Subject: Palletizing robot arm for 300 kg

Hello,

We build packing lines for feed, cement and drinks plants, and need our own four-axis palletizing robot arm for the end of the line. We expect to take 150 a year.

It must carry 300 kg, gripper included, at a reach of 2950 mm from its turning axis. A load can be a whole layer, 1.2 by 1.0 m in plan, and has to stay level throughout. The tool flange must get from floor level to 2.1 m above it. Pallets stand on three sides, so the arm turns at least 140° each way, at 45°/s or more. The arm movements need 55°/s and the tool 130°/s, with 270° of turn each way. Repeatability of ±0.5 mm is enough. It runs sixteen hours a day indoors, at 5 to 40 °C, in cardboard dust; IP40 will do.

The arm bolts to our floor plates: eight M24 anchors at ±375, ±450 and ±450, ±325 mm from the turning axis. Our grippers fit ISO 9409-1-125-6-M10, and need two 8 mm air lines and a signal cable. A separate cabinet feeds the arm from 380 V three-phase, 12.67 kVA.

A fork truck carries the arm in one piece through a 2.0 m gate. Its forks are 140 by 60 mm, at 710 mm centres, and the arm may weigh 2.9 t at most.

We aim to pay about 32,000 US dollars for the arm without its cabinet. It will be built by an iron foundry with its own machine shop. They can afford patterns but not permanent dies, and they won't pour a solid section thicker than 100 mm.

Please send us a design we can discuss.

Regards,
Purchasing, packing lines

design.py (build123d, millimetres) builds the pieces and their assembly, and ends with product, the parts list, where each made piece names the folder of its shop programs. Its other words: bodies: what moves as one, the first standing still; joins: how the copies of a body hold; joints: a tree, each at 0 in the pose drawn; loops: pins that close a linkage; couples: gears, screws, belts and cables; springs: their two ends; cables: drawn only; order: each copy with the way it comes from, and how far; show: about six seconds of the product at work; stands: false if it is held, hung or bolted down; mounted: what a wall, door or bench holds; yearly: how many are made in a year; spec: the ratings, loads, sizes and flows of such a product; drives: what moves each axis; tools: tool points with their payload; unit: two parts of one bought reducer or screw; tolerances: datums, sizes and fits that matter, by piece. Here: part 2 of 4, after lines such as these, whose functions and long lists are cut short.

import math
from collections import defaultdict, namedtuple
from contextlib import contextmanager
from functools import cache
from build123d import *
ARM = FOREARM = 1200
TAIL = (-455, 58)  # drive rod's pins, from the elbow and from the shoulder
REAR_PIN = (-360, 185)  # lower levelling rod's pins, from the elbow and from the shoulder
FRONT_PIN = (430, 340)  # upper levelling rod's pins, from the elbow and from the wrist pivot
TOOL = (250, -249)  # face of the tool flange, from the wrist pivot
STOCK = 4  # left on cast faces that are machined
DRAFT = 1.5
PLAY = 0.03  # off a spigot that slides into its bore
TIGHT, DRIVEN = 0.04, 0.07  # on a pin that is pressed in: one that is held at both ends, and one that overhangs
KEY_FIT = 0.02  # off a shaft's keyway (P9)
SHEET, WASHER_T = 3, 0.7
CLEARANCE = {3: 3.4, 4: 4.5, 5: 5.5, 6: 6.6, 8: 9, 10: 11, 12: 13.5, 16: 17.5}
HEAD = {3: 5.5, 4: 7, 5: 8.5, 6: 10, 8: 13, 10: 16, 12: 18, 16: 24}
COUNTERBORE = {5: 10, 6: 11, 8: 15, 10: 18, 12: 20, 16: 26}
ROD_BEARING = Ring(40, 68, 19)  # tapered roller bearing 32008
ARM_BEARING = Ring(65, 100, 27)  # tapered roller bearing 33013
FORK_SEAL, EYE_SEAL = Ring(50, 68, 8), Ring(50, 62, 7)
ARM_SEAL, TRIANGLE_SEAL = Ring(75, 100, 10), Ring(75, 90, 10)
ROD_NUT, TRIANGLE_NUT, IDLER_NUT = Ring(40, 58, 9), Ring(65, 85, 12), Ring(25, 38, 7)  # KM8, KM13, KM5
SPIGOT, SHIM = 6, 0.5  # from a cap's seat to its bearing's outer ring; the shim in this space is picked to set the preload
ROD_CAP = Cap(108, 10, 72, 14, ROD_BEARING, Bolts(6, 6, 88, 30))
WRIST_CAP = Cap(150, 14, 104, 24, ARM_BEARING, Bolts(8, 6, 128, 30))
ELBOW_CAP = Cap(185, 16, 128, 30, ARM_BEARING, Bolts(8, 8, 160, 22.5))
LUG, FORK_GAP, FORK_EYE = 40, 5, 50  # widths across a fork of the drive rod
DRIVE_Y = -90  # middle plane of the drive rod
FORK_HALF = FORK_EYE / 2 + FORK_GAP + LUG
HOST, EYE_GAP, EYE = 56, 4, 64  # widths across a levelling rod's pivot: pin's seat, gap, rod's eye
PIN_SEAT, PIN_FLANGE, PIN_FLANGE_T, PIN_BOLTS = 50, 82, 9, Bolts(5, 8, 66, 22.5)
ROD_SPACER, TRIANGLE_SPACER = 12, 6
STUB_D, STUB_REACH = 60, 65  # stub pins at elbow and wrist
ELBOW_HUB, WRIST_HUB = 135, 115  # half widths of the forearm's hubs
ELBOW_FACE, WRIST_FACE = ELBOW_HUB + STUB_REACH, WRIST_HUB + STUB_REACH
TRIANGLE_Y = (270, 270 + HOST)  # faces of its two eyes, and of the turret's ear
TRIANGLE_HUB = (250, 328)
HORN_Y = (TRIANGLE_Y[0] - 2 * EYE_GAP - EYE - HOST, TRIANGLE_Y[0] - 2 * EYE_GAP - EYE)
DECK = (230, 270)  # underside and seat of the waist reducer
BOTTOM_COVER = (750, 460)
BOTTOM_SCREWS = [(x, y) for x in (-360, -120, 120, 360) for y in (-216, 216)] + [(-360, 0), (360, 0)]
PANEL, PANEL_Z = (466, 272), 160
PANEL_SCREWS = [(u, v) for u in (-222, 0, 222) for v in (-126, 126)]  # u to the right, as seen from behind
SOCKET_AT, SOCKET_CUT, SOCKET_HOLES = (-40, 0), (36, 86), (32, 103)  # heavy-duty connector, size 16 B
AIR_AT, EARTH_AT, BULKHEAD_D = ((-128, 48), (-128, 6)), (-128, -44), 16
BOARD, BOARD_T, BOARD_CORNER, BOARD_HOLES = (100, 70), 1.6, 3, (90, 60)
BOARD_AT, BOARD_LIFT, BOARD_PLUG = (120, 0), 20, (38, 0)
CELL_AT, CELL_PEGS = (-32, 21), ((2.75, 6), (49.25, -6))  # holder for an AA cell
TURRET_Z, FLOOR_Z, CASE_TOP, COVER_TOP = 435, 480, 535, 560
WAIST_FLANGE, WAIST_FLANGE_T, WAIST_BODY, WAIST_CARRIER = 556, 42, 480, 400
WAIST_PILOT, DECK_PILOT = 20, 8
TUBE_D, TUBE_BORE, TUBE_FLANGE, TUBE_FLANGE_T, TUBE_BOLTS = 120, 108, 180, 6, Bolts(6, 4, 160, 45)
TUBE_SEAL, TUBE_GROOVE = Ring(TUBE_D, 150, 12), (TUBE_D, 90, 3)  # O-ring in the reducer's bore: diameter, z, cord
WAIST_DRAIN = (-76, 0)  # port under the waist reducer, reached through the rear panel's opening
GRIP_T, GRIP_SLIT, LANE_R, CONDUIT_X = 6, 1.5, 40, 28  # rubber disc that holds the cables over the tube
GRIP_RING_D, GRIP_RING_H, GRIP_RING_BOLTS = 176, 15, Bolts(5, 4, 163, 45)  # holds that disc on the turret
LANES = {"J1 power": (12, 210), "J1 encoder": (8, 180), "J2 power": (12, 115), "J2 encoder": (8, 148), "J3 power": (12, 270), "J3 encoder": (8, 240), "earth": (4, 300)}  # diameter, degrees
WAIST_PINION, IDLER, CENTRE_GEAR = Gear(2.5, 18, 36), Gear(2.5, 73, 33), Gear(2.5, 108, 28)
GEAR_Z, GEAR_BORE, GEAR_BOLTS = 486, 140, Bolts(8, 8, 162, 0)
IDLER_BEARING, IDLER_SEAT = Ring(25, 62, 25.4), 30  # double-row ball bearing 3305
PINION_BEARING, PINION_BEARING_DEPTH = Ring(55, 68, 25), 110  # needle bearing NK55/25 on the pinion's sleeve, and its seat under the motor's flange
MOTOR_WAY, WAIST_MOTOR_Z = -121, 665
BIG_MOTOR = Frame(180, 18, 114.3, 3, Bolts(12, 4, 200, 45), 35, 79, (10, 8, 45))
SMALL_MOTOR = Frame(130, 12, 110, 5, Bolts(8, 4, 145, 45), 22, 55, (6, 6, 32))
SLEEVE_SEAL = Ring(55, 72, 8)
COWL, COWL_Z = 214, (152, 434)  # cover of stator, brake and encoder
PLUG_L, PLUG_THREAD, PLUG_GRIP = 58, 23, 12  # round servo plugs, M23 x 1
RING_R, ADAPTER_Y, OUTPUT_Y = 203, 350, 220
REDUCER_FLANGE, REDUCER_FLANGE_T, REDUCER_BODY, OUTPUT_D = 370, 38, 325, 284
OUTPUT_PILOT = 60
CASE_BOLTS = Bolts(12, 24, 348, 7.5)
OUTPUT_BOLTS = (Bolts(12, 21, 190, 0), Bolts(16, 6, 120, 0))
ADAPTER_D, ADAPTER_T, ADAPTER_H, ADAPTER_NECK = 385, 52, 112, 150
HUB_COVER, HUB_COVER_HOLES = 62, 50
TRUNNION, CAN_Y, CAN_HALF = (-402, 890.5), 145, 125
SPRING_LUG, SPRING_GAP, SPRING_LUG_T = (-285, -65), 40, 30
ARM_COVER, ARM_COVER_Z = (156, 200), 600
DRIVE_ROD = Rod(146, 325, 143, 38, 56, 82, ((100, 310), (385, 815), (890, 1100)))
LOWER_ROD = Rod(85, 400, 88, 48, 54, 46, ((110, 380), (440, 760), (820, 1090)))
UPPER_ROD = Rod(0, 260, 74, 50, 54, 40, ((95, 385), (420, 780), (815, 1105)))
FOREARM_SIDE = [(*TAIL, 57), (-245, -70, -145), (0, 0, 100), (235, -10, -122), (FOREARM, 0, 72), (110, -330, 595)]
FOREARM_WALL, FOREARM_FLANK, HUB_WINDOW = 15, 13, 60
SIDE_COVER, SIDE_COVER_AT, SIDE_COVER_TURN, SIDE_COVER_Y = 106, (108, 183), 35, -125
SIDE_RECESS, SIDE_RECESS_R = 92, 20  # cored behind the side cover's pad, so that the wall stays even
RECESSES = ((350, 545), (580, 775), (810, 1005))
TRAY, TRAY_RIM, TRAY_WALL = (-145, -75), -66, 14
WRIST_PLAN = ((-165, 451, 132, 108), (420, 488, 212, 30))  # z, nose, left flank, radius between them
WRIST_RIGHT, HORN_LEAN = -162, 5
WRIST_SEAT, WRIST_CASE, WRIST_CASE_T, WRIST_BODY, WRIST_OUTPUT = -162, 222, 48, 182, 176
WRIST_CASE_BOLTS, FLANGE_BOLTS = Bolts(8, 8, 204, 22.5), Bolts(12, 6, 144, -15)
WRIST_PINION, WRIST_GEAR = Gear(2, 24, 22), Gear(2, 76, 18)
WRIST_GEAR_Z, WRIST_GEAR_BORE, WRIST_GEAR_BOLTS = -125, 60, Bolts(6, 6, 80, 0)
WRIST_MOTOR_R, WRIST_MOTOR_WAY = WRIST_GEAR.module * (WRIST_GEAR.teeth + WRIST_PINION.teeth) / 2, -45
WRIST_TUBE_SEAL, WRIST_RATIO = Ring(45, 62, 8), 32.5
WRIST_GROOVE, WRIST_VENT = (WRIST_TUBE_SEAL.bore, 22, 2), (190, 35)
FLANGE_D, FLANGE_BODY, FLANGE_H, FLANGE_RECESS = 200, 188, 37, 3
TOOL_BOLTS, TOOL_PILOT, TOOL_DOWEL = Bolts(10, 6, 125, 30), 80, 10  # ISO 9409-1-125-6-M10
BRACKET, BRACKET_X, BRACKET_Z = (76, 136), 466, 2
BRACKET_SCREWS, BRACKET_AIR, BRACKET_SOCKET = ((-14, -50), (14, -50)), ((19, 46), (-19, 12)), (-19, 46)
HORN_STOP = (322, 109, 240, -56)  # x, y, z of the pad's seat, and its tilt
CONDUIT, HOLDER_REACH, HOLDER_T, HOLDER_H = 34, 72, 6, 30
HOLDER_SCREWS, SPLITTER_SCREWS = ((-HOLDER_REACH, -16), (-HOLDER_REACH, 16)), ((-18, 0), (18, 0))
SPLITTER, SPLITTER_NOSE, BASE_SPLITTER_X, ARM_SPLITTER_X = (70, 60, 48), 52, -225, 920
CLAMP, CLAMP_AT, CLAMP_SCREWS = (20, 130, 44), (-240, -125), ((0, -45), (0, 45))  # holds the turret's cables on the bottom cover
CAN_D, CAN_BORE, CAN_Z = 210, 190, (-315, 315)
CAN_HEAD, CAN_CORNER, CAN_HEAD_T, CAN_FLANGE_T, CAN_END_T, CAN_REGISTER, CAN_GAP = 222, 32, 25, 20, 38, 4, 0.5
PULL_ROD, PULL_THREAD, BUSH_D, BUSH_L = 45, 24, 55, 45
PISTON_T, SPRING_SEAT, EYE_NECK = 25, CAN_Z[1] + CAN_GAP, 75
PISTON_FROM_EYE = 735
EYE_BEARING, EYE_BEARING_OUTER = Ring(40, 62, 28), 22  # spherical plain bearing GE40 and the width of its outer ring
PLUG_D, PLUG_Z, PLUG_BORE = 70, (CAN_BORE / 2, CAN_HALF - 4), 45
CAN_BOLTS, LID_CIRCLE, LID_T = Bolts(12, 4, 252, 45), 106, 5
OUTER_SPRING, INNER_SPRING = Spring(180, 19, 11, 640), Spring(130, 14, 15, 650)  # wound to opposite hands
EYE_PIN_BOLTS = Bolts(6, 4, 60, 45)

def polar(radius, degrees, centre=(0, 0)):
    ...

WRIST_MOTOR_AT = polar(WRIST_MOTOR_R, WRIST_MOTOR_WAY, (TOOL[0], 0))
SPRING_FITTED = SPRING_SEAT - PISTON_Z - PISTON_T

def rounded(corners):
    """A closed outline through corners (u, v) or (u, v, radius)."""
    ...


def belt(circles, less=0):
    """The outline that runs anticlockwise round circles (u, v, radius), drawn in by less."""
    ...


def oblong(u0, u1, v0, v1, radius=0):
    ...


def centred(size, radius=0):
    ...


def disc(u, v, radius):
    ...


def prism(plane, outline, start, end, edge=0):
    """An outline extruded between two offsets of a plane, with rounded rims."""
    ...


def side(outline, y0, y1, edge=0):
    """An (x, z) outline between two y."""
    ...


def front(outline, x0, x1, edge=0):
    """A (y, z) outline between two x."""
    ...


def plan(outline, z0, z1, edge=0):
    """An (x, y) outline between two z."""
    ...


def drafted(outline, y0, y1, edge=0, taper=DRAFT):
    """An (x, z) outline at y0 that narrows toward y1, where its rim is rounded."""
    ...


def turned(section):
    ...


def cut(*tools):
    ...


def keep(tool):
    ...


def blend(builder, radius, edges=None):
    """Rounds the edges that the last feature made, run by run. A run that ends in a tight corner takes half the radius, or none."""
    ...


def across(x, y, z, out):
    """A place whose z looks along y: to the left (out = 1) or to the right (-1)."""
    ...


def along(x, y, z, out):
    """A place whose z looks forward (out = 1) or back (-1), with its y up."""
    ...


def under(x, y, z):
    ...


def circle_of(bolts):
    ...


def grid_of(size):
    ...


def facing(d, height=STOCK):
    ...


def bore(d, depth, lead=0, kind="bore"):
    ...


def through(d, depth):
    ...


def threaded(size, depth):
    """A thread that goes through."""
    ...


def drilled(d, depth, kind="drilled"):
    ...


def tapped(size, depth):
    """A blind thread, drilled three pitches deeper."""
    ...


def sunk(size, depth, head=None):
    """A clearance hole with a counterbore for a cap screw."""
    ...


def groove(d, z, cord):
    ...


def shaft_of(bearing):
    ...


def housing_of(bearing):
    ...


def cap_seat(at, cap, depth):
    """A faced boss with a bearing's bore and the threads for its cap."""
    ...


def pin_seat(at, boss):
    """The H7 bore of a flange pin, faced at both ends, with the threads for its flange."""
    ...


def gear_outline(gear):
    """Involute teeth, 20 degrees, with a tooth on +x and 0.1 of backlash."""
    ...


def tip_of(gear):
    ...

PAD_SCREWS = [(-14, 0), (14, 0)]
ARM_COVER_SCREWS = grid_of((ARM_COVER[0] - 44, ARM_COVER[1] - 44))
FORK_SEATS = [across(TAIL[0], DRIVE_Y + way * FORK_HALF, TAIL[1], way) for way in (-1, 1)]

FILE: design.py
def rod_casting(rod, width, hole):
    """A rod along z between two eyes of that width and bore, parted in its middle plane, with three pockets each side."""
    line = lambda z: -rod.bow * min(1, min(z, ARM - z) / rod.knee)
    half, neck, knees = rod.width / 2, rod.eye - 6, (rod.knee, ARM - rod.knee)
    slant = math.degrees(math.atan2(rod.bow, rod.knee))
    du, dv = polar(neck, slant)
    outline = [(du, dv), *[(half - rod.bow, z, 500) for z in knees], (du, ARM - dv), (-du, ARM + dv), *[(-half - rod.bow, z, 400) for z in knees[::-1]], (-du, -dv)]
    with BuildPart() as bar:
        add(drafted(rounded(outline), 0, rod.thick / 2, 6))
        for start, end in rod.pockets:
            ends = [Vector(line(z), z) for z in (start, end)]
            way = ends[1] - ends[0]
            pocket = Pos((ends[0] + ends[1]) / 2) * Rot(0, 0, math.degrees(math.atan2(way.Y, way.X))) * centred((way.length, rod.pocket), min(28, rod.pocket / 2 - 2))
            cut(drafted(pocket, rod.thick / 2 + 1, 8, 6, taper=6))
            blend(bar, 3)
        for z in (0, ARM):
            add(drafted(disc(0, z, rod.eye), 0, width / 2 + STOCK))
            blend(bar, 2.5, [e for e in bar.edges(Select.NEW) if (e @ 0.5).Y > 1])
            cut(drafted(disc(0, z, hole / 2 - STOCK), width / 2 + STOCK, 0, taper=2))
        mirror(about=Plane.XZ)
    return bar.part


@cache
def drive_rod_casting():
    return rod_casting(DRIVE_ROD, FORK_EYE, ROD_BEARING.bore)


@cache
def lower_rod_casting():
    return rod_casting(LOWER_ROD, EYE, EYE_SEAL.outer)


@cache
def upper_rod_casting():
    return rod_casting(UPPER_ROD, EYE, EYE_SEAL.outer)


@cache
def make_drive_rod():
    with BuildPart() as rod:
        add(drive_rod_casting())
        with Locations([across(0, way * FORK_EYE / 2, z, way) for z in (0, ARM) for way in (-1, 1)]):
            facing(2 * DRIVE_ROD.eye + 2)
        with Locations([across(0, FORK_EYE / 2, z, 1) for z in (0, ARM)]):
            bore(ROD_BEARING.bore, FORK_EYE + 1, lead=1)
    return rod.part


EYE_DEPTH = SPIGOT + 2 * ROD_BEARING.width + ROD_SPACER
LOWER_ROD_SEATS = [across(0, EYE / 2, z, 1) for z in (0, ARM)]
UPPER_ROD_SEATS = [across(0, -EYE / 2, 0, -1), across(0, EYE / 2, ARM, 1)]


def levelling_rod(casting, seats):
    with BuildPart() as rod:
        add(casting)
        for seat in seats:
            cap_seat(seat, ROD_CAP, EYE_DEPTH)
            with Locations(seat * under(0, 0, -EYE)):
                facing(ROD_CAP.outer + 4)
                bore(EYE_SEAL.outer, EYE / 2)
    return rod.part


@cache
def make_lower_rod():
    return levelling_rod(lower_rod_casting(), LOWER_ROD_SEATS)


@cache
def make_upper_rod():
    return levelling_rod(upper_rod_casting(), UPPER_ROD_SEATS)


TRIANGLE_MIDDLE = sum(TRIANGLE_Y) / 2
TRIANGLE_SEAT = across(0, TRIANGLE_HUB[1], 0, 1)
TRIANGLE_DEPTH = SPIGOT + 2 * ARM_BEARING.width + TRIANGLE_SPACER
TRIANGLE_PINS = [across(REAR_PIN[0], TRIANGLE_Y[0], REAR_PIN[1], -1), across(FRONT_PIN[0], TRIANGLE_Y[1], FRONT_PIN[1], 1)]


@cache
def triangle_casting():
    outline = [(0, 0, 52), (*FRONT_PIN, 40), (-50, 855, -600), (*REAR_PIN, 40)]
    windows = [[(22, 30, 36), (385, 322, 14), (22, 214, 22)], [(-22, 30, 36), (-22, 208, 22), (-320, 186, 12)]]
    with BuildPart() as triangle:
        for way, hub in zip((-1, 1), TRIANGLE_HUB):
            with BuildPart() as half:
                face = TRIANGLE_MIDDLE + way * (HOST / 2 - 3)
                add(drafted(belt(outline), TRIANGLE_MIDDLE, face, 6))
                for window in windows:
                    cut(drafted(rounded(window), TRIANGLE_MIDDLE, face + way, taper=-DRAFT))
                blend(half, 5, [e for w in half.faces().sort_by(Axis.Y)[min(0, -way)].inner_wires() for e in w.edges()])
                add(drafted(disc(0, 0, 77), TRIANGLE_MIDDLE, hub + way * STOCK))
                for pin in (REAR_PIN, FRONT_PIN):
                    add(drafted(disc(*pin, 55), TRIANGLE_MIDDLE, TRIANGLE_MIDDLE + way * (HOST / 2 + STOCK)))
                    cut(drafted(disc(*pin, PIN_SEAT / 2 - STOCK - 1), TRIANGLE_MIDDLE, TRIANGLE_MIDDLE + way * (HOST / 2 + STOCK + 1), taper=-DRAFT))
                cut(drafted(disc(0, 0, TRIANGLE_SEAL.outer / 2 - STOCK - 2), TRIANGLE_MIDDLE, hub + way * (STOCK + 1), taper=-2))
    return triangle.part


@cache
def make_triangle():
    with BuildPart() as triangle:
        add(triangle_casting())
        cap_seat(TRIANGLE_SEAT, WRIST_CAP, TRIANGLE_DEPTH)
        with Locations(across(0, TRIANGLE_HUB[0], 0, -1)):
            facing(160)
            bore(TRIANGLE_SEAL.outer, 20)
        for seat in TRIANGLE_PINS:
            pin_seat(seat, 114)
    return triangle.part


STUB_SEATS = [across(x, way * half, 0, way) for x, half in ((0, ELBOW_HUB), (FOREARM, WRIST_HUB)) for way in (-1, 1)]
AT_SIDE_COVER = across(SIDE_COVER_AT[0], SIDE_COVER_Y, SIDE_COVER_AT[1], -1) * Rot(0, 0, SIDE_COVER_TURN)
SIDE_COVER_SCREWS = grid_of((SIDE_COVER - 32,) * 2)


def forearm_plan(less=0):
    right, left = DRIVE_Y - FORK_HALF + 3 + less, DRIVE_Y + FORK_HALF - 3 - less
    hub, nose = 120 - less, 95 - less
    return rounded([(-560, right), (-290, right, 300), (-90, -hub, 300), (350, -hub, 2000), (1300, -nose), (1300, nose), (350, hub, 2000), (-165 + less / 2, hub, 80), (-345 + less / 2, left, 120), (-560, left)])


def belly(x):
    """A place on the forearm's straight underside, z looking out of it."""
    (x0, z0, r0), (x1, z1, r1) = FOREARM_SIDE[3:5]
    way = math.degrees(math.atan2(z1 - z0, x1 - x0) - math.acos((r0 - r1) / math.dist((x0, z0), (x1, z1))))
    (u, v), (nx, nz) = polar(r1, way, (x1, z1)), polar(1, way)
    return Location(Plane((x, 0, v - (x - u) * nx / nz), x_dir=(-nz, 0, nx), z_dir=(nx, 0, nz)))


RECESS_DEPTH = 6
ARM_SPLITTER_SEAT = belly(ARM_SPLITTER_X) * Pos(0, 0, -RECESS_DEPTH)

@cache
def forearm_casting():
    slot = FORK_EYE / 2 + FORK_GAP
    with BuildPart() as forearm:
        add(side(belt(FOREARM_SIDE), -200, 200))
        keep(plan(forearm_plan(), -200, 400))
        blend(forearm, 12)
        for seat, radius in zip(STUB_SEATS, (86, 86, 58, 58)):
            add(seat * plan(disc(0, 0, radius), -30, STOCK))
        for seat in FORK_SEATS:
            add(seat * plan(disc(0, 0, 55), -15, STOCK))
        add(AT_SIDE_COVER * plan(centred((SIDE_COVER + 6,) * 2, 30), -10, 0))
        for x, z in ((75, 264), (880, 136)):
            add(Pos(x, 0, z) * plan(centred((40, 130), 19), -14, 9, 3))  # lifting pads
        for start, end in RECESSES:
            cut(belly((start + end) / 2) * plan(centred((end - start, 140), 45), -RECESS_DEPTH, 10, 4))
        with BuildPart(mode=Mode.PRIVATE) as room:
            add(side(belt(FOREARM_SIDE, FOREARM_WALL), -200, 200))
            keep(plan(forearm_plan(FOREARM_FLANK), -200, 400))
            keep(side(oblong(-290, FOREARM, -200, 400), -200, 200))
            for way in (-1, 1):
                for x in (0, FOREARM):
                    cut(side(disc(x, 0, 92), way * HUB_WINDOW, way * 200))
        cut(room.part)
        cut(side(rounded([(-130, -130), (160, -130), (160, 30), (60, 60), (-130, 35)]), -HUB_WINDOW, HUB_WINDOW, 15))
        cut(plan(oblong(FOREARM - 40, 1400, -HUB_WINDOW, HUB_WINDOW, 15), -150, 150))
        cut(belly(1085) * plan(centred((90, 110), 30), -25, 10))
        cut(side(rounded([(-560, -50), (-330, -50), (-330, 105, 30), (-430, 200), (-560, 200)]), DRIVE_Y - slot, DRIVE_Y + slot))
        cut(AT_SIDE_COVER * plan(centred((SIDE_RECESS,) * 2, SIDE_RECESS_R), -30, -FOREARM_FLANK, 4))
        cut(AT_SIDE_COVER * plan(disc(0, 0, 38), -30, 1))
        cut(*[side(disc(x, 0, STUB_D / 2 - STOCK), -200, 200) for x in (0, FOREARM)], side(disc(*TAIL, ROD_BEARING.outer / 2 - STOCK), -200, 0))
    return forearm.part


@cache
def make_forearm():
    with BuildPart() as forearm:
        add(forearm_casting())
        with Locations(STUB_SEATS):
            facing(176)
            bore(STUB_D, ELBOW_HUB - HUB_WINDOW + 1, lead=1)
        for seat in FORK_SEATS:
            cap_seat(seat, ROD_CAP, LUG + 1)
        with Locations(AT_SIDE_COVER), Locations(SIDE_COVER_SCREWS):
            tapped(4, 8)
        with Locations(ARM_SPLITTER_SEAT), Locations(SPLITTER_SCREWS):
            through(CLEARANCE[5], FOREARM_WALL)
    return forearm.part


WRIST_SEATS = [across(0, way * WRIST_FACE, 0, way) for way in (-1, 1)]
HORN_SEAT = across(FRONT_PIN[0], HORN_Y[0], FRONT_PIN[1], -1)
AT_WRIST_MOTOR = Pos(*WRIST_MOTOR_AT, TRAY[1]) * Rot(0, 0, WRIST_MOTOR_WAY)
AT_BRACKET = along(BRACKET_X, 0, BRACKET_Z, 1)
HORN_STOP_SEAT = Pos(*HORN_STOP[:3]) * Rot(0, HORN_STOP[3], 0)
WRIST_PLUG = across(321, WRIST_RIGHT, -116, -1)
WRIST_ROOF, PINION_ROOM = -100, 62


AT_HORN = Pos(0, HORN_Y[0] + 3, FRONT_PIN[1] - 50) * Rot(-HORN_LEAN, 0, 0) * Pos(0, 0, 50 - FRONT_PIN[1])  # y = 0 on the horn's inner face


def wrist_skin(less=0):
    """The tray's outline, flaring forward and to the left as it rises."""
    with BuildPart() as skin:
        for z, nose, left, radius in WRIST_PLAN:
            with BuildSketch(Plane.XY.offset(z)):
                add(rounded([(-100, WRIST_RIGHT + less), (nose - less, WRIST_RIGHT + less, 130 - less), (nose - less, left - less, radius - less), (-100, left - less)]))
        loft(ruled=True)
    return skin.part


@cache
def wrist_casting():
    floor, deck = TRAY
    slot = WRIST_HUB + 6
    outline = [(0, 0, 70), (128, floor + 30, 30), (600, floor + 10, 10), (600, 325, 10), (425, 295, 40), (60, 415, -310)]
    with BuildPart() as wrist:
        add(side(belt(outline), -200, 250))
        keep(wrist_skin())
        blend(wrist, 6)
        # all but the horn on the left and its gusset in front is cut down to the tray
        cut(side(rounded([(-100, 60), (38, 60, 20), (128, TRAY_RIM, 90), (600, TRAY_RIM), (600, 450), (-100, 450)]), -200, -90))
        cut(front(rounded([(-110, TRAY_RIM), (10, TRAY_RIM, 110), (125, 80, 200), (143, 270), (143, 450), (-110, 450)]), 380, 600))
        with BuildPart(mode=Mode.PRIVATE) as room:
            add(wrist_skin(TRAY_WALL))
            keep(AT_HORN * side(oblong(-200, 600, -300, 500), -400, 0))
            keep(plan(rounded([(-200, -slot), (125, -slot, 20), (160, -200), (600, -200), (600, 300), (-200, 300)]), deck, 450))
        cut(room.part)
        blend(wrist, 4, [e for e in wrist.edges(Select.NEW) if (e @ 0.5).Z > deck + 12 and (e @ 0.5).Y > 100 and (e @ 0.5).X < 400])
        cut(plan(oblong(-150, 98, -slot, slot, 12), -200, 200))
        for pocket in ([(105, 45, 12), (105, -55, 12), (352, -55, 12), (385, 170, 12), (318, 200, 12), (225, 100, 200)], [(378, 284, 8), (350, 240, 8), (398, 215, 8), (408, 270, 8)], [(428, 272, 8), (378, -45, 8), (408, -45, 8), (456, 276, 8)]):
            cut(AT_HORN * side(rounded(pocket), -8, 12, 5))
        cut(side(rounded([(160, -35, 18), (305, -35, 18), (335, 160, 22), (175, 35, 30)]), 100, 250))
        blend(wrist, 4)
        add(HORN_STOP_SEAT * prism(Plane.YZ, rounded([(-29, 0), (-29, -62), (40, -100), (40, 0)]), -27, 27, 3))
        add(side(disc(*FRONT_PIN, 58), HORN_Y[0] + 2, HORN_Y[1] - 2, 6))
        add(side(disc(*FRONT_PIN, 43), HORN_Y[0] - STOCK, HORN_Y[1] + STOCK))
        for seat in WRIST_SEATS:
            add(seat * plan(disc(0, 0, 76), slot - 1 - WRIST_FACE, STOCK))
        add(AT_BRACKET * plan(oblong(-28, 28, -68, -32, 5), -20, 0))
        # gear room in the tray, with pockets round it
        with BuildPart(mode=Mode.PRIVATE) as pockets:
            add(wrist_skin(TRAY_WALL + 8))
            keep(plan(oblong(116, 500, -200, 100), floor + 18, deck + 5))
            cut(plan(belt([(TOOL[0], 0, 116), (*WRIST_MOTOR_AT, 92)]), -200, 0))
        cut(*[s for s in pockets.solids() if s.volume > 5e4])
        add(Pos(TOOL[0], 0, 0) * turned([(0, WRIST_SEAT - STOCK), (230, WRIST_SEAT - STOCK), (230, floor - 8), (250, floor + 2), (0, floor + 2)]))
        add(AT_WRIST_MOTOR * plan(centred((126, 126), 20), -5, STOCK + 2))
        wide = WRIST_BODY - 2 * STOCK
        cut(Pos(TOOL[0], 0, 0) * turned([(0, -200), (wide, -200), (wide, -132), (168, -128), (168, WRIST_ROOF, 4), (52, WRIST_ROOF), (52, 0), (0, 0)]))
        cut(AT_WRIST_MOTOR * plan(disc(0, 0, PINION_ROOM / 2), -56, 20, 3))
        cut(side(disc(0, 0, ARM_BEARING.outer / 2 - STOCK), -250, 250), side(disc(*FRONT_PIN, PIN_SEAT / 2 - STOCK), 100, 250))
    return wrist.part


@cache
def make_wrist():
    with BuildPart() as wrist:
        add(wrist_casting())
        for seat in WRIST_SEATS:
            cap_seat(seat, WRIST_CAP, WRIST_FACE - WRIST_HUB - 4)
        pin_seat(HORN_SEAT, 88)
        with Locations(under(TOOL[0], 0, WRIST_SEAT)):
            facing(240)
            bore(WRIST_BODY, 30, lead=1)
            with Locations(circle_of(WRIST_CASE_BOLTS)):
                tapped(WRIST_CASE_BOLTS.size, 18)
        with Locations((TOOL[0], 0, TRAY[1])):
            bore(WRIST_TUBE_SEAL.outer, WRIST_TUBE_SEAL.width + 2, lead=0.5)
        with Locations(AT_WRIST_MOTOR * Pos(0, 0, 2)):
            facing(180, 8)
            bore(SMALL_MOTOR.pilot, SMALL_MOTOR.pilot_t + 1, lead=0.5)
            with Locations(circle_of(SMALL_MOTOR.bolts)):
                tapped(SMALL_MOTOR.bolts.size, 16)
        with Locations(WRIST_PLUG):
            tapped(10, 14)
            through(6, 70)  # grease way into the gear room
        with Locations((*WRIST_VENT, TRAY[1])):
            threaded(10, TRAY[1] - WRIST_ROOF + 1)
        with Locations(AT_BRACKET), Locations(BRACKET_SCREWS):
            tapped(5, 10)
        with Locations(HORN_STOP_SEAT), Locations(PAD_SCREWS):
            tapped(6, 14)
    return wrist.part


# ======== Turned pieces: sections are (diameter, z) or (diameter, z, chamfer)


def hollow_of(cap):
    return cap.bearing.outer - (8 if cap is ROD_CAP else 11)


def cap_section(cap):
    """z = 0 on its seat; the spigot presses through a shim on the bearing's outer ring, the hollow clears the locknut."""
    spigot, hollow = housing_of(cap.bearing) - PLAY, hollow_of(cap)
    return [(0, cap.flange - 2), (hollow, cap.flange - 2), (hollow, SHIM - SPIGOT), (spigot, SHIM - SPIGOT, 0.5), (spigot, 0), (cap.outer, 0), (cap.outer, cap.flange, 1), (cap.dome, cap.flange), (cap.dome, cap.height, 2), (0, cap.height)]


def bolted(section, bolts, top, thick):
    """A turned piece with a ring of sunk screws through its flange."""
    with BuildPart() as piece:
        add(turned(section))
        with Locations((0, 0, top)), Locations(circle_of(bolts)):
            sunk(bolts.size, thick + 1)
    return piece.part


def tube_section(bore_d, outer, length, lead=0.5):
    return [(bore_d, 0, lead), (outer, 0, lead), (outer, length, lead), (bore_d, length, lead)]


def threaded_end(bearing, shoulder, thread):
    """A bearing's seat from its shoulder on, and the thread for the locknut."""
    return [(shaft_of(bearing), shoulder), (shaft_of(bearing), thread[0]), (bearing.bore, thread[0]), (bearing.bore, thread[1], 1.2), (0, thread[1])]


@cache
def make_cap(cap):
    return bolted(cap_section(cap), cap.bolts, cap.flange, cap.flange)


@cache
def make_shim(cap):
    return sheet(disc(0, 0, cap.bearing.outer / 2 - 0.3), [(hollow_of(cap), [(0, 0)])], SHIM)


# the left elbow cap carries the triangle
AXLE_COLLAR = TRIANGLE_HUB[1] - TRIANGLE_DEPTH - ELBOW_FACE
AXLE_THREAD = (TRIANGLE_HUB[1] - SPIGOT - ELBOW_FACE - 1, TRIANGLE_HUB[1] - SPIGOT - ELBOW_FACE + TRIANGLE_NUT.width + 2)
TRIANGLE_AXLE = [(0, 4), (89, 4), *cap_section(ELBOW_CAP)[2:8], (ELBOW_CAP.dome, 40, 2), (TRIANGLE_SEAL.bore, 40), (TRIANGLE_SEAL.bore, AXLE_COLLAR, 1),
                 *threaded_end(ARM_BEARING, AXLE_COLLAR, AXLE_THREAD)]

# z = 0 on the outer face of the rod's eye
PIN_END = -EYE - EYE_GAP - HOST
PIN_THREAD = (-SPIGOT - 1, ROD_NUT.width - SPIGOT + 2)
FLANGE_PIN = [(0, PIN_END - PIN_FLANGE_T), (PIN_FLANGE, PIN_END - PIN_FLANGE_T, 1), (PIN_FLANGE, PIN_END), (PIN_SEAT - PLAY, PIN_END), (PIN_SEAT - PLAY, -EYE_DEPTH, 1),
              *threaded_end(ROD_BEARING, -EYE_DEPTH, PIN_THREAD)]


def stub_section(bearing, collar, shank, depth, reach):
    """A pin that is pressed in up to its collar; z = 0 on the cap's seat."""
    shoulder = -SPIGOT - bearing.width
    return [(0, -reach - depth), (shank + DRIVEN, -reach - depth, 1), (shank + DRIVEN, -reach), (collar, -reach), (collar, shoulder, 1), (shaft_of(bearing), shoulder), (shaft_of(bearing), -SPIGOT, 1), (0, -SPIGOT)]


ELBOW_PIN, WRIST_PIN = (stub_section(ARM_BEARING, ARM_SEAL.bore, STUB_D, hub - HUB_WINDOW - 1, STUB_REACH) for hub in (ELBOW_HUB, WRIST_HUB))
TRUNNION_PIN = stub_section(ROD_BEARING, FORK_SEAL.bore, PLUG_BORE, PLUG_Z[1] - PLUG_Z[0], CAN_HALF + LUG - PLUG_Z[1])
EAR_PIN = [(0, PIN_END + 6), (PIN_SEAT + DRIVEN, PIN_END + 6, 1), (PIN_SEAT + DRIVEN, PIN_END + HOST), (58, PIN_END + HOST), (58, -EYE - 1), (EYE_SEAL.bore, -EYE - 1), (EYE_SEAL.bore, -EYE_DEPTH, 1), *FLANGE_PIN[5:]]
FORK_PIN = [(0, SPIGOT - FORK_HALF), (ROD_BEARING.bore + TIGHT, SPIGOT - FORK_HALF, 1), (ROD_BEARING.bore + TIGHT, FORK_HALF - SPIGOT, 1), (0, FORK_HALF - SPIGOT)]
SLEEVE_L = LUG + FORK_GAP - SPIGOT - ROD_BEARING.width
SEAL_SLEEVE = tube_section(ROD_BEARING.bore + 0.1, FORK_SEAL.bore, SLEEVE_L)
ROD_SPACER_RING = tube_section(61, ROD_BEARING.outer - 0.2, ROD_SPACER)
TRIANGLE_SPACER_RING = tube_section(90, ARM_BEARING.outer - 0.2, TRIANGLE_SPACER)


@cache
def make_triangle_axle():
    return bolted(TRIANGLE_AXLE, ELBOW_CAP.bolts, ELBOW_CAP.flange, ELBOW_CAP.flange)


@cache
def make_flange_pin():
    with BuildPart() as pin:
        add(turned(FLANGE_PIN))
        with Locations(under(0, 0, PIN_END - PIN_FLANGE_T)), Locations(circle_of(PIN_BOLTS)):
            sunk(PIN_BOLTS.size, PIN_FLANGE_T + 1)
    return pin.part


@cache
def make_ear_pin():
    return turned(EAR_PIN)


def stub_pin(section, puller):
    """A puller's thread in its end draws it out again."""
    with BuildPart() as pin:
        add(turned(section))
        with Locations((0, 0, -SPIGOT)):
            tapped(puller, 1.5 * puller)
    return pin.part


@cache
def make_elbow_pin():
    return stub_pin(ELBOW_PIN, 20)


@cache
def make_wrist_pin():
    return stub_pin(WRIST_PIN, 20)


@cache
def make_trunnion_pin():
    return stub_pin(TRUNNION_PIN, 12)


@cache
def make_fork_pin():
    return turned(FORK_PIN)


@cache
def make_seal_sleeve():
    return turned(SEAL_SLEEVE)


@cache
def make_rod_spacer():
    return turned(ROD_SPACER_RING)


@cache
def make_triangle_spacer():
    return turned(TRIANGLE_SPACER_RING)


# ---- Waist gears and tube
TUBE_L = COVER_TOP + 10 - DECK[1]
CABLE_TUBE = [(TUBE_BORE, -12, 2), (TUBE_D, -12, 1), (TUBE_D, TUBE_L, 2), (TUBE_BORE, TUBE_L, 2)]
GRIP_RING = [(TUBE_D + 6, 0), (GRIP_RING_D, 0, 0.5), (GRIP_RING_D, GRIP_RING_H, 1), (TUBE_BORE, GRIP_RING_H, 1), (TUBE_BORE, 7), (TUBE_D + 6, 7)]
CENTRE_GEAR_BLANK = tube_section(GEAR_BORE, tip_of(CENTRE_GEAR), CENTRE_GEAR.width, 1)
IDLER_BLANK = [(housing_of(IDLER_BEARING), 0, 1), (tip_of(IDLER), 0, 1), (tip_of(IDLER), IDLER.width, 1), (55, IDLER.width), (55, IDLER_BEARING.width), (housing_of(IDLER_BEARING), IDLER_BEARING.width)]
IDLER_THREAD = (IDLER_BEARING.width - 1, IDLER_BEARING.width + IDLER_NUT.width + 2)
IDLER_PIN = [(0, -28), (IDLER_SEAT + TIGHT, -28, 1), (IDLER_SEAT + TIGHT, -3), (35, -3), (35, 0, 0.5), *threaded_end(IDLER_BEARING, 0, IDLER_THREAD)]
# z = 0 on the motor's flange, the shaft pointing down
SLEEVE_TOP, SLEEVE_END = -8, -92
TRACK_D, TRACK_END = PINION_BEARING.bore - 0.02, -PINION_BEARING_DEPTH - 4  # the waist pinion's sleeve is the track of its seal and needles (g6)
PINION_END = GEAR_Z - 2 - WAIST_MOTOR_Z
WAIST_PINION_BLANK = [(CLEARANCE[10], PINION_END + 12), (COUNTERBORE[10], PINION_END + 12), (COUNTERBORE[10], PINION_END), (tip_of(WAIST_PINION), PINION_END, 1), (tip_of(WAIST_PINION), PINION_END + WAIST_PINION.width),
                      (38, PINION_END + WAIST_PINION.width), (38, TRACK_END), (TRACK_D, TRACK_END, 2), (TRACK_D, SLEEVE_TOP, 1), (BIG_MOTOR.shaft, SLEEVE_TOP, 1), (BIG_MOTOR.shaft, -BIG_MOTOR.length), (CLEARANCE[10], -BIG_MOTOR.length)]
KEY_TOP = -10  # where a motor's key begins


def keyway_of(frame):
    """Width of the hub's keyway after DIN 6885, and how far it reaches from the axis."""
    return frame.key[0], frame.shaft / 2 + {8: 3.3, 6: 2.8}[frame.key[1]]


def toothed(blank, gear, start):
    with BuildPart() as wheel:
        add(turned(blank))
        cut(plan(disc(0, 0, tip_of(gear)), start - 1, start + gear.width) - plan(gear_outline(gear), start - 2, start + gear.width + 1))
    return wheel.part


def keyway(frame, z0, z1):
    width, reach = keyway_of(frame)
    cut(plan(oblong(0, reach, -width / 2, width / 2), z0, z1))


def grooved(section, seat):
    with BuildPart() as tube:
        add(turned(section))
        groove(*seat)
    return tube.part


@cache
def make_cable_tube():
    return grooved(CABLE_TUBE, TUBE_GROOVE)


@cache
def make_grip_ring():
    return bolted(GRIP_RING, GRIP_RING_BOLTS, GRIP_RING_H, GRIP_RING_H)


@cache
def make_tube_flange():
    return sheet(disc(0, 0, TUBE_FLANGE / 2), [(TUBE_D + 0.4, [(0, 0)]), (CLEARANCE[TUBE_BOLTS.size], circle_of(TUBE_BOLTS)), (CLEARANCE[10], [WAIST_DRAIN])], TUBE_FLANGE_T)


def bolted_gear(blank, gear, bolts):
    with BuildPart() as wheel:
        add(toothed(blank, gear, 0))
        with Locations((0, 0, gear.width)), Locations(circle_of(bolts)):
            sunk(bolts.size, gear.width + 1)
    return wheel.part


@cache
def make_centre_gear():
    return bolted_gear(CENTRE_GEAR_BLANK, CENTRE_GEAR, GEAR_BOLTS)


@cache
def make_idler():
    return toothed(IDLER_BLANK, IDLER, 0)


@cache
def make_idler_pin():
    return turned(IDLER_PIN)


WAIST_KEYWAY = (KEY_TOP - BIG_MOTOR.key[2] - 2, SLEEVE_TOP)


@cache
def make_waist_pinion():
    with BuildPart() as pinion:
        add(toothed(WAIST_PINION_BLANK, WAIST_PINION, PINION_END))
        keyway(BIG_MOTOR, *WAIST_KEYWAY)
    return pinion.part


# ---- Wrist gears, tube and flange
WRIST_MOTOR_Z = TRAY[1] + 2
WRIST_GEAR_BLANK = tube_section(WRIST_GEAR_BORE, tip_of(WRIST_GEAR), WRIST_GEAR.width, 1)
WRIST_PINION_Z, WRIST_HUB_D, SET_SCREW_Z = WRIST_GEAR_Z - 2 - WRIST_MOTOR_Z, 42, -17
WRIST_PINION_BLANK = [(SMALL_MOTOR.shaft, WRIST_PINION_Z, 0.5), (tip_of(WRIST_PINION), WRIST_PINION_Z, 1), (tip_of(WRIST_PINION), WRIST_PINION_Z + WRIST_PINION.width, 1),
                      (WRIST_HUB_D, WRIST_PINION_Z + WRIST_PINION.width), (WRIST_HUB_D, SLEEVE_TOP, 1), (SMALL_MOTOR.shaft, SLEEVE_TOP, 0.5)]
OUTPUT_Z = TOOL[1] + FLANGE_H - FLANGE_RECESS  # face of the wrist reducer's output
WRIST_TUBE_L, WRIST_TUBE_FLANGE = TRAY[1] + 4 - OUTPUT_Z, 70
WRIST_TUBE = [(37, -3.9, 1), (WRIST_TUBE_FLANGE - 0.1, -3.9), (WRIST_TUBE_FLANGE - 0.1, 0), (WRIST_TUBE_SEAL.bore, 0), (WRIST_TUBE_SEAL.bore, WRIST_TUBE_L, 1.5), (37, WRIST_TUBE_L, 1)]
FLANGE_SEAT = FLANGE_H - FLANGE_RECESS
TOOL_FLANGE = [(TOOL_PILOT, 0, 1), (FLANGE_D, 0, 1), (FLANGE_D, 6, 1), (FLANGE_BODY, 6), (FLANGE_BODY, FLANGE_H, 1), (WRIST_OUTPUT, FLANGE_H, 0.5), (WRIST_OUTPUT, FLANGE_SEAT), (WRIST_TUBE_FLANGE, FLANGE_SEAT),
               (WRIST_TUBE_FLANGE, FLANGE_SEAT - 4), (56, FLANGE_SEAT - 4), (56, 22), (TOOL_PILOT, 22)]
TOOL_DOWEL_AT = polar(TOOL_BOLTS.circle / 2, 0)
FLANGE_PLUG_WAY, FLANGE_PLUG_Z = -75, 21
FLANGE_PLUG = Rot(0, 0, FLANGE_PLUG_WAY) * along(FLANGE_BODY / 2, 0, FLANGE_PLUG_Z, 1)
WRIST_DRAIN, WRIST_DRAIN_D = polar(80, FLANGE_PLUG_WAY), 5  # from the bottom of the reducer's grease room to that plug


@cache
def make_wrist_gear():
    return bolted_gear(WRIST_GEAR_BLANK, WRIST_GEAR, WRIST_GEAR_BOLTS)


@cache
def make_wrist_pinion():
    with BuildPart() as pinion:
        add(toothed(WRIST_PINION_BLANK, WRIST_PINION, WRIST_PINION_Z))
        keyway(SMALL_MOTOR, WRIST_PINION_Z, SLEEVE_TOP)
        with Locations(along(WRIST_HUB_D / 2, 0, SET_SCREW_Z, 1)):
            threaded(6, 10)  # onto the key
    return pinion.part


@cache
def make_wrist_tube():
    return grooved(WRIST_TUBE, WRIST_GROOVE)


@cache
def make_tool_flange():
    with BuildPart() as flange:
        add(turned(TOOL_FLANGE))
        with Locations(under(0, 0, 0)):
            with Locations(circle_of(FLANGE_BOLTS)):
                sunk(FLANGE_BOLTS.size, FLANGE_H)
            with Locations(circle_of(TOOL_BOLTS)):
                tapped(TOOL_BOLTS.size, 20)
            with Locations(TOOL_DOWEL_AT):
                drilled(TOOL_DOWEL, 14, "reamed")
        with Locations(FLANGE_PLUG):
            tapped(8, 12)
        with Locations((*WRIST_DRAIN, FLANGE_SEAT)):
            drilled(WRIST_DRAIN_D, FLANGE_SEAT - FLANGE_PLUG_Z)
    return flange.part


# ---- Balancer
CAN_L = CAN_Z[1] - CAN_Z[0]
CAN_END = [(80, -CAN_END_T, 1), (CAN_D, -CAN_END_T, 6), (CAN_D, 0, 1), (CAN_BORE - 0.2, 0), (CAN_BORE - 0.2, 4, 1), (CAN_BORE - 20, 4), (CAN_BORE - 20, -16), (80, -16, 1)]
TRUNNION_PLUG = tube_section(PLUG_BORE, PLUG_D - 0.2, PLUG_Z[1] - PLUG_Z[0], 1)
BUSH_BORE = PULL_ROD + 0.16
ROD_BUSH = [(BUSH_BORE, -BUSH_L, 1), (BUSH_D + 0.06, -BUSH_L, 1), (BUSH_D + 0.06, 0), (72, 0), (72, 6, 1), (BUSH_BORE, 6, 1)]
PISTON = [(PULL_THREAD + 0.1, 0, 1), (CAN_BORE - 10, 0, 1), (CAN_BORE - 10, 15), (CAN_BORE - 3, 15), (CAN_BORE - 3, PISTON_T, 1), (INNER_SPRING.outer - 2 * INNER_SPRING.wire - 3, PISTON_T),
          (INNER_SPRING.outer - 2 * INNER_SPRING.wire - 3, PISTON_T + 10, 2), (PULL_THREAD + 0.1, PISTON_T + 10, 1)]
PISTON_RING = tube_section(CAN_BORE - 9.8, CAN_BORE - 0.6, 14.8)
# z = 0 on the piston's back
PULL_SHOULDER, PULL_END, PULL_NUT = PISTON_T + 10, PISTON_FROM_EYE - EYE_NECK, 21.5
PULL_THREADS = ((-SHEET - PULL_NUT - 5, 2), (PULL_END + 4, PULL_END + 36))
PULL_ROD_SECTION = [(0, PULL_THREADS[0][0]), (PULL_THREAD, PULL_THREADS[0][0], 1.5), (PULL_THREAD, PULL_SHOULDER), (PULL_ROD, PULL_SHOULDER, 0.5), (PULL_ROD, PULL_END, 1), (PULL_THREAD, PULL_END), (PULL_THREAD, PULL_THREADS[1][1], 1.5), (0, PULL_THREADS[1][1])]
EYE_PIN_L = SPRING_GAP + 2 * SPRING_LUG_T
EYE_PIN = [(0, -EYE_PIN_L), (EYE_BEARING.bore - PLAY, -EYE_PIN_L, 1), (EYE_BEARING.bore - PLAY, 0), (76, 0), (76, 10, 1), (0, 10)]
ROD_EYE_T, ROD_EYE_R, EYE_RELIEF = 38, 46, 8
LID_SCREWS = [*(polar(LID_CIRCLE / 2, 90 * k) for k in range(4)), (0, -76)]


@cache
def make_can_tube():
    """Honed cylinder tube, z = 0 at its rear end."""
    with BuildPart() as tube:
        add(plan(disc(0, 0, CAN_D / 2) - disc(0, 0, CAN_BORE / 2), 0, CAN_L))
        with Locations([along(way * CAN_D / 2, 0, -CAN_Z[0], way) for way in (-1, 1)]):
            bore(PLUG_D, 30)
    return tube.part


@cache
def make_can_flange():
    with BuildPart() as flange:
        add(plan(centred((CAN_HEAD, CAN_HEAD), CAN_CORNER), 0, CAN_FLANGE_T))
        with Locations((0, 0, CAN_FLANGE_T)):
            through(CAN_D + 0.4, CAN_FLANGE_T + 1)
            with Locations(circle_of(CAN_BOLTS)):
                threaded(CAN_BOLTS.size, CAN_FLANGE_T + 1)
    return flange.part


@cache
def make_can_head():
    """z = 0 on the can's flange; the tube's end centres it."""
    with BuildPart() as head:
        add(plan(centred((CAN_HEAD, CAN_HEAD), CAN_CORNER), 0, CAN_HEAD_T))
        with Locations(under(0, 0, 0)):
            bore(CAN_D + CAN_GAP, CAN_REGISTER + CAN_GAP, lead=0.5)
        with Locations((0, 0, CAN_HEAD_T)):
            bore(BUSH_D, CAN_HEAD_T - CAN_REGISTER + 1, lead=1)
            with Locations((0, -56)):
                through(5, CAN_HEAD_T - CAN_REGISTER + 1)  # vent
            with Locations(circle_of(CAN_BOLTS)):
                through(CLEARANCE[CAN_BOLTS.size], CAN_HEAD_T + 1)
    return head.part


@cache
def make_can_end():
    with BuildPart() as end:
        add(turned(CAN_END))
        with Locations(under(0, 0, -CAN_END_T)), Locations(LID_SCREWS):
            tapped(5, 10)
    return end.part


@cache
def make_trunnion_plug():
    return turned(TRUNNION_PLUG)


@cache
def make_rod_bush():
    return turned(ROD_BUSH)


@cache
def make_piston():
    return turned(PISTON)


@cache
def make_piston_ring():
    return turned(PISTON_RING)


@cache
def make_piston_plate():
    return sheet(disc(0, 0, CAN_BORE / 2 - 2), [(PULL_THREAD + 0.5, [(0, 0)])])


@cache
def make_pull_rod():
    return turned(PULL_ROD_SECTION)


def eye_outline():
    return belt([(0, 0, ROD_EYE_R), (6 - EYE_NECK, 26, 6), (6 - EYE_NECK, -26, 6)])

@cache
def make_rod_eye():
    """Its bearing on z, its thread along -x."""
    with BuildPart() as eye:
        add(plan(eye_outline(), -ROD_EYE_T / 2, ROD_EYE_T / 2))
        with Locations((0, 0, ROD_EYE_T / 2)):
            bore(housing_of(EYE_BEARING), ROD_EYE_T + 1, lead=1)
        with Locations(along(-EYE_NECK, 0, 0, -1)):
            drilled(PULL_THREAD + 1, EYE_RELIEF)
            threaded(PULL_THREAD, EYE_NECK - 20)
    return eye.part


@cache
def make_eye_pin():
    return bolted(EYE_PIN, EYE_PIN_BOLTS, 10, 10)


@cache
def make_spring(spring):
    return turned([(spring.outer - 2 * spring.wire, 0), (spring.outer, 0), (spring.outer, SPRING_FITTED), (spring.outer - 2 * spring.wire, SPRING_FITTED)])


# ======== Sheet pieces and the board


def sheet(outline, holes, thick=SHEET):
    """holes: (diameter, places)."""
    with BuildPart() as plate:
        add(plan(outline, 0, thick))
        for d, places in holes:
            with Locations((0, 0, thick)), Locations(places):
                through(d, thick + 1)
    return plate.part


def moved(places, by):
    return [(u + by[0], v + by[1]) for u, v in places]


SOCKET_SCREWS, BOARD_SCREWS = moved(grid_of(SOCKET_HOLES), SOCKET_AT), moved(grid_of(BOARD_HOLES), BOARD_AT)
HARNESS_SCREWS = moved(SPLITTER_SCREWS, (BASE_SPLITTER_X, 0)) + moved(CLAMP_SCREWS, CLAMP_AT)


@cache
def make_bottom_cover():
    return sheet(centred(BOTTOM_COVER, 10), [(CLEARANCE[6], [(x, -y) for x, y in BOTTOM_SCREWS]), (CLEARANCE[5], [(x, -y) for x, y in HARNESS_SCREWS])])


@cache
def make_rear_panel():
    with BuildPart() as panel:
        add(sheet(centred(PANEL, 5), [(CLEARANCE[5], PANEL_SCREWS), (CLEARANCE[4], SOCKET_SCREWS), (CLEARANCE[3], BOARD_SCREWS), (BULKHEAD_D + 0.5, list(AIR_AT)), (CLEARANCE[6], [EARTH_AT])]))
        cut(Pos(*SOCKET_AT) * plan(centred(SOCKET_CUT, 3), -1, SHEET + 1))
    return panel.part


@cache
def make_arm_cover():
    return sheet(centred(ARM_COVER, 38), [(CLEARANCE[5], ARM_COVER_SCREWS)])


@cache
def make_side_cover():
    return sheet(centred((SIDE_COVER,) * 2, 28), [(CLEARANCE[4], SIDE_COVER_SCREWS)])


@cache
def make_hub_cover():
    return sheet(centred((HUB_COVER,) * 2, 4), [(CLEARANCE[4], grid_of((HUB_COVER_HOLES,) * 2))])


@cache
def make_can_lid():
    """A jack is bolted on in its place to push the piston forward, which unloads the eye pin for a change."""
    return sheet(belt([(0, 0, 63), (-25, -70, -10), (*LID_SCREWS[-1], 14), (25, -70, -10)]), [(CLEARANCE[5], LID_SCREWS)], LID_T)


@cache
def make_tool_bracket():
    wide, high = BRACKET[0] / 2, BRACKET[1] / 2
    outline = rounded([(-28, -high, 3), (28, -high, 3), (28, -34, 3), (wide, -26, 3), (wide, high, 3), (-wide, high, 3), (-wide, -26, 3), (-28, -34, 3)])
    return sheet(outline, [(CLEARANCE[5], list(BRACKET_SCREWS)), (BULKHEAD_D + 0.5, [*BRACKET_AIR, BRACKET_SOCKET])])


@cache
def make_cable_grip():
    """The cables are laid in through its slits; its bore squeezes it shut on them and leaves the conduit free to turn."""
    holes = [(CONDUIT + 1.5, CONDUIT_X, 0), *((d + 0.2, LANE_R, degrees) for d, degrees in LANES.values())]
    with BuildPart() as grip:
        add(sheet(disc(0, 0, TUBE_BORE / 2 + 1.2), [(d, [polar(radius, degrees)]) for d, radius, degrees in holes], GRIP_T))
        cut(*[Rot(0, 0, degrees) * plan(oblong(radius, TUBE_BORE, -GRIP_SLIT / 2, GRIP_SLIT / 2), -1, GRIP_T + 1) for _, radius, degrees in holes])
    return grip.part


@cache
def make_battery_board():
    """Backs up the four absolute encoders."""
    return sheet(centred(BOARD, BOARD_CORNER), [(3.2, grid_of(BOARD_HOLES)), (2.6, moved(CELL_PEGS, CELL_AT))], BOARD_T)


# ======== Bought pieces, to their catalogue sizes


def hexagon(across_flats):
    return rounded([polar(across_flats / math.sqrt(3), 60 * k) for k in range(6)])


@cache
def make_screw(size, length):
    """ISO 4762."""
    with BuildPart() as screw:
        add(turned([(0, -length), (size, -length, min(0.6, size / 8)), (size, 0), (HEAD[size], 0), (HEAD[size], size, size / 10), (0, size)]))
        cut(plan(hexagon({3: 2.5, 4: 3, 5: 4, 6: 5, 8: 6, 10: 8, 12: 10, 16: 14}[size]), 0.45 * size, size + 1))
    return screw.part


@cache
def make_button_screw(size, length):
    """ISO 7380."""
    head, high = {3: 5.7, 4: 7.6, 5: 9.5, 6: 10.5}[size], 0.55 * size
    with BuildPart() as screw:
        add(turned([(0, -length), (size, -length, min(0.6, size / 8)), (size, 0), (head, 0), (head, 0.15 * high), (0.85 * head, 0.5 * high), (0.5 * head, high), (0, high)]))
        cut(plan(hexagon({3: 2, 4: 2.5, 5: 3, 6: 4}[size]), 0.4 * high, high + 1))
    return screw.part


@cache
def make_set_screw(size, length):
    """ISO 4026."""
    with BuildPart() as screw:
        add(turned([(0, -length), (size, -length, 0.6), (size, 0), (0, 0)]))
        cut(plan(hexagon(size / 2), -0.4 * length, 1))
    return screw.part


@cache
def make_nut(size, flats, high):
    return plan(hexagon(flats), 0, high) - plan(disc(0, 0, size / 2), -1, high + 1)


@cache
def make_toothed_washer():
    """DIN 6798 A for M6."""
    with BuildPart() as washer:
        add(plan(disc(0, 0, 5.5) - disc(0, 0, 3.2), 0, WASHER_T))
        with PolarLocations(5.5, 12):
            Box(2.4, 0.6, 3, mode=Mode.SUBTRACT)
    return washer.part


@cache
def make_dowel(d, length):
    return turned([(0, 0), (d, 0, 0.8), (d, length, 0.8), (0, length)])


@cache
def make_key(frame, less=0):
    """DIN 6885 A, as it lies in the motor's shaft."""
    width, high, length = frame.key[0] - less, *frame.key[1:]
    floor = frame.shaft / 2 - {8: 5, 6: 3.5}[high]
    return front(oblong(-width / 2, width / 2, KEY_TOP - length, KEY_TOP, width / 2 - 0.01), floor, floor + high)


@cache
def make_bearing(bearing, ring):
    """The inner ring with its rollers or balls, or the outer ring. Both stand on z = 0, a tapered bearing on its cone's large end; only the eye bearing's narrower outer ring lies midway along its inner one."""
    middle, rise, width = (bearing.bore + bearing.outer) / 2, 0.16 * (bearing.outer - bearing.bore), bearing.width
    if bearing in (ROD_BEARING, ARM_BEARING):
        track = [(middle + rise, 0), (middle - rise, width)]
    elif bearing is EYE_BEARING:
        inset = (width - EYE_BEARING_OUTER) / 2
        track = [(45, 0), (48, inset), (52, 0.3 * width), (53, width / 2), (52, 0.7 * width), (48, width - inset), (45, width)]
    else:
        track = [(middle, 0), (middle, 0.2 * width), (middle + 2 * rise, 0.4 * width), (middle + 2 * rise, 0.6 * width), (middle, 0.8 * width), (middle, width)]
    if ring == "inner":
        return turned([(bearing.bore, 0, 1), *track, (bearing.bore, width, 1)])
    track = track[1:-1] if bearing is EYE_BEARING else track
    return turned([(bearing.outer, track[0][1], 1), (bearing.outer, track[-1][1], 1), *[(d + 0.06, z) for d, z in track[::-1]]])


@cache
def make_needle_bearing(bearing):
    """Outer ring and needles, which run on the shaft itself."""
    return turned(tube_section(*bearing))


@cache
def make_lip_seal(seal):
    wall = (seal.outer - seal.bore) / 4
    return turned([(seal.bore, 0), (seal.outer, 0, 0.5), (seal.outer, seal.width), (seal.outer - wall, seal.width), (seal.outer - wall, 2.5), (seal.bore + wall, 2.5), (seal.bore + wall, seal.width - 1), (seal.bore, seal.width - 1)])


@cache
def make_locknut(nut):
    with BuildPart() as ring:
        add(turned([(nut.bore, 0), (nut.outer - 8, 0), (nut.outer, 2.5), (nut.outer, nut.width), (nut.bore, nut.width)]))
        with PolarLocations(nut.outer / 2, 4):
            Box(5, 6, 3 * nut.width, mode=Mode.SUBTRACT)
    return ring.part


@cache
def make_o_ring(bore_d, cord):
    return Solid.make_torus((bore_d + cord) / 2, cord / 2)


def threads_in(bolts, z, way, depth):
    with Locations(Pos(0, 0, z) if way > 0 else under(0, 0, z)), Locations(circle_of(bolts)):
        bore(bolts.size, depth)


def motor_body(frame, length, grooves):
    """Flange, pilot and the square housing with its corner channels; z = 0 on the flange, the shaft points to -z."""
    half, notch = frame.square / 2, frame.bolts.circle / 2 / math.sqrt(2) - HEAD[frame.bolts.size] / 2 - 3
    add(plan(rounded([(sx * half, sy * half, half / 6) for sx, sy in ((-1, -1), (1, -1), (1, 1), (-1, 1))]), 0, frame.flange))
    add(plan(disc(0, 0, (frame.pilot - PLAY) / 2), -frame.pilot_t, 0))
    with Locations((0, 0, frame.flange)), Locations(circle_of(frame.bolts)):
        bore(CLEARANCE[frame.bolts.size], frame.flange + 1)
    flank = [(half - 2, -notch + 2, 3), *[c for at in grooves for c in ((half - 2, at - 2), (half - 4, at - 2), (half - 4, at + 2), (half - 2, at + 2))], (half - 2, notch - 2, 3), (notch + 2, notch, 0), (notch, notch + 2, 0)]
    add(plan(rounded([(*polar(math.hypot(*c[:2]), math.degrees(math.atan2(c[1], c[0])) + 90 * k), *c[2:]) for k in range(4) for c in flank]), frame.flange, length))


def rotor_room(frame, length):
    shaft, core = frame.shaft + 6, 0.56 * frame.square
    cut(turned([(0, -10), (shaft, -10), (shaft, 30), (core, 30), (core, length - 20), (shaft, length - 20), (shaft, length + 10), (0, length + 10)]))


def encoder_cap(d, z0, z1):
    add(plan(disc(0, 0, d / 2), z0 - 1, z1, 3))
    cut(*[Rot(0, 0, 15 * k) * plan(centred((4, 4)).moved(Pos(d / 2, 0)), z0 + 6, z1 + 1) for k in range(24)])


ROTOR_L = {BIG_MOTOR: 280, SMALL_MOTOR: 135}
BOX_Z, BOX_OUT = (170, 392), 200
GLANDS = [(-30, -160), (30, -160)]
WAIST_SOCKETS = [across(0, y, z, -1) for y, z in ((-94, 300), (-66, 370))]
WRIST_SOCKETS = [Pos(0, -56, z) * Rot(0, 0, -35) * across(0, -22, 0, -1) for z in (66, 160)]


@cache
def make_shoulder_motor():
    half = COWL / 2
    flank = [(half, -half + 19), *[c for at in (-62, -22, 22, 62) for c in ((half, at - 2), (half - 2, at - 2), (half - 2, at + 2), (half, at + 2))], (half, half - 19)]
    with BuildPart() as motor:
        motor_body(BIG_MOTOR, COWL_Z[0], (-32, 0, 32))
        add(plan(rounded([polar(math.hypot(*c), math.degrees(math.atan2(c[1], c[0])) + 90 * k) for k in range(4) for c in flank]), *COWL_Z))
        add(plan(oblong(-71, 71, -BOX_OUT, 5 - half, 3), *BOX_Z))
        for x, y in GLANDS:
            add(plan(hexagon(24).moved(Pos(x, y)), BOX_Z[0] - 16, BOX_Z[0]))
        for way in (-1, 1):  # lifting lugs beside the terminal box
            add(front(rounded([(-50, 190), (-50, 280), (-178, 246, 13), (-178, 214, 13)]), way * (half - 3), way * (half + 4)))
            cut(front(disc(-128, 232, 11), way * 90, way * 120))
        rotor_room(BIG_MOTOR, ROTOR_L[BIG_MOTOR])
    return motor.part


def socket_on(at, d):
    add(at * turned([(0, -30), (d, -30), (d, 0), (PLUG_THREAD, 0), (PLUG_THREAD, PLUG_GRIP - 1, 0.6), (0, PLUG_GRIP - 1)]))


@cache
def make_waist_motor():
    with BuildPart() as motor:
        motor_body(BIG_MOTOR, 330, (-32, 32))
        add(plan(disc(0, 0, 84), 329, 350, 4))
        encoder_cap(118, 350, 392)
        for at in WAIST_SOCKETS:
            socket_on(at, 26)
        rotor_room(BIG_MOTOR, ROTOR_L[BIG_MOTOR])
    return motor.part


@cache
def make_wrist_motor():
    with BuildPart() as motor:
        motor_body(SMALL_MOTOR, 138, (-24, 24))
        add(plan(disc(0, 0, 61), 137, 178, 4))
        encoder_cap(88, 178, 223)
        for at in WRIST_SOCKETS:
            socket_on(at, 25)
        rotor_room(SMALL_MOTOR, ROTOR_L[SMALL_MOTOR])
    return motor.part


@cache
def make_rotor(frame):
    shaft, journal, core, length = frame.shaft - 0.01, frame.shaft + 5.9, 0.56 * frame.square - 2, ROTOR_L[frame]
    with BuildPart() as rotor:
        add(turned([(0, -frame.length), (shaft, -frame.length, 1), (shaft, SLEEVE_TOP + 1), (journal, SLEEVE_TOP + 1), (journal, 30.1), (core, 30.1), (core, length - 20.1), (journal, length - 20.1), (journal, length + 8), (0, length + 8)]))
        cut(make_key(frame, KEY_FIT))
        if frame is BIG_MOTOR:
            with Locations(under(0, 0, -frame.length)):
                bore(10, 26)
    return rotor.part


@cache
def make_motor_plug():
    """Round servo plug with its coupling nut."""
    return turned([(0, PLUG_GRIP), (PLUG_THREAD, PLUG_GRIP), (PLUG_THREAD, 0), (28, 0, 1), (28, 18, 1), (21, 18), (21, 42), (15, 46), (15, PLUG_L, 1), (0, PLUG_L)])


# ---- Shoulder reducer: z = 0 on the outer face of its flange
OUTPUT_FACE, INPUT_END = OUTPUT_Y - ADAPTER_Y, -45 - ADAPTER_H


@cache
def make_shoulder_case():
    body, flange = REDUCER_BODY - PLAY, -REDUCER_FLANGE_T
    with BuildPart() as case:
        add(turned([(OUTPUT_D + 0.2, OUTPUT_FACE + 10), (body, OUTPUT_FACE + 10, 1), (body, flange), (REDUCER_FLANGE, flange, 1), (REDUCER_FLANGE, 0, 1), (body, 0), (body, 17, 1), (250, 17), (250, 10.1), (OUTPUT_D + 0.2, 10.1)]))
        groove(body, 8, 4)
        with Locations(circle_of(CASE_BOLTS)):
            bore(CLEARANCE[CASE_BOLTS.size], REDUCER_FLANGE_T + 1)
    return case.part


@cache
def make_shoulder_output():
    with BuildPart() as output:
        add(turned([(0, OUTPUT_FACE - 8), (OUTPUT_PILOT - PLAY, OUTPUT_FACE - 8, 1), (OUTPUT_PILOT - PLAY, OUTPUT_FACE), (OUTPUT_D, OUTPUT_FACE, 1), (OUTPUT_D, 10), (56, 10), (56, -60), (0, -60)]))
        for bolts in OUTPUT_BOLTS:
            threads_in(bolts, OUTPUT_FACE, -1, 2 * bolts.size + 4)
    return output.part


@cache
def make_shoulder_input():
    """The reducer's input gear; z = 0 on the motor's flange."""
    with BuildPart() as gear:
        add(turned([(CLEARANCE[10], INPUT_END + 12), (COUNTERBORE[10], INPUT_END + 12), (COUNTERBORE[10], INPUT_END), (54, INPUT_END, 1), (54, INPUT_END + 28, 1), (40, INPUT_END + 28), (38, SLEEVE_END),
                    (SLEEVE_SEAL.bore, SLEEVE_END, 2), (SLEEVE_SEAL.bore, SLEEVE_TOP, 1), *WAIST_PINION_BLANK[9:]]))
        keyway(BIG_MOTOR, *WAIST_KEYWAY)
    return gear.part


# ---- Waist reducer, where it stands
WAIST_TOP = TURRET_Z + WAIST_PILOT
WAIST_RACE = (WAIST_CARRIER + 30, DECK[1] + 50, DECK[1] + 110)  # main bearings: diameter, from, to
WAIST_FLANGE_Z, WAIST_INPUT_Z = TURRET_Z - WAIST_FLANGE_T, 380
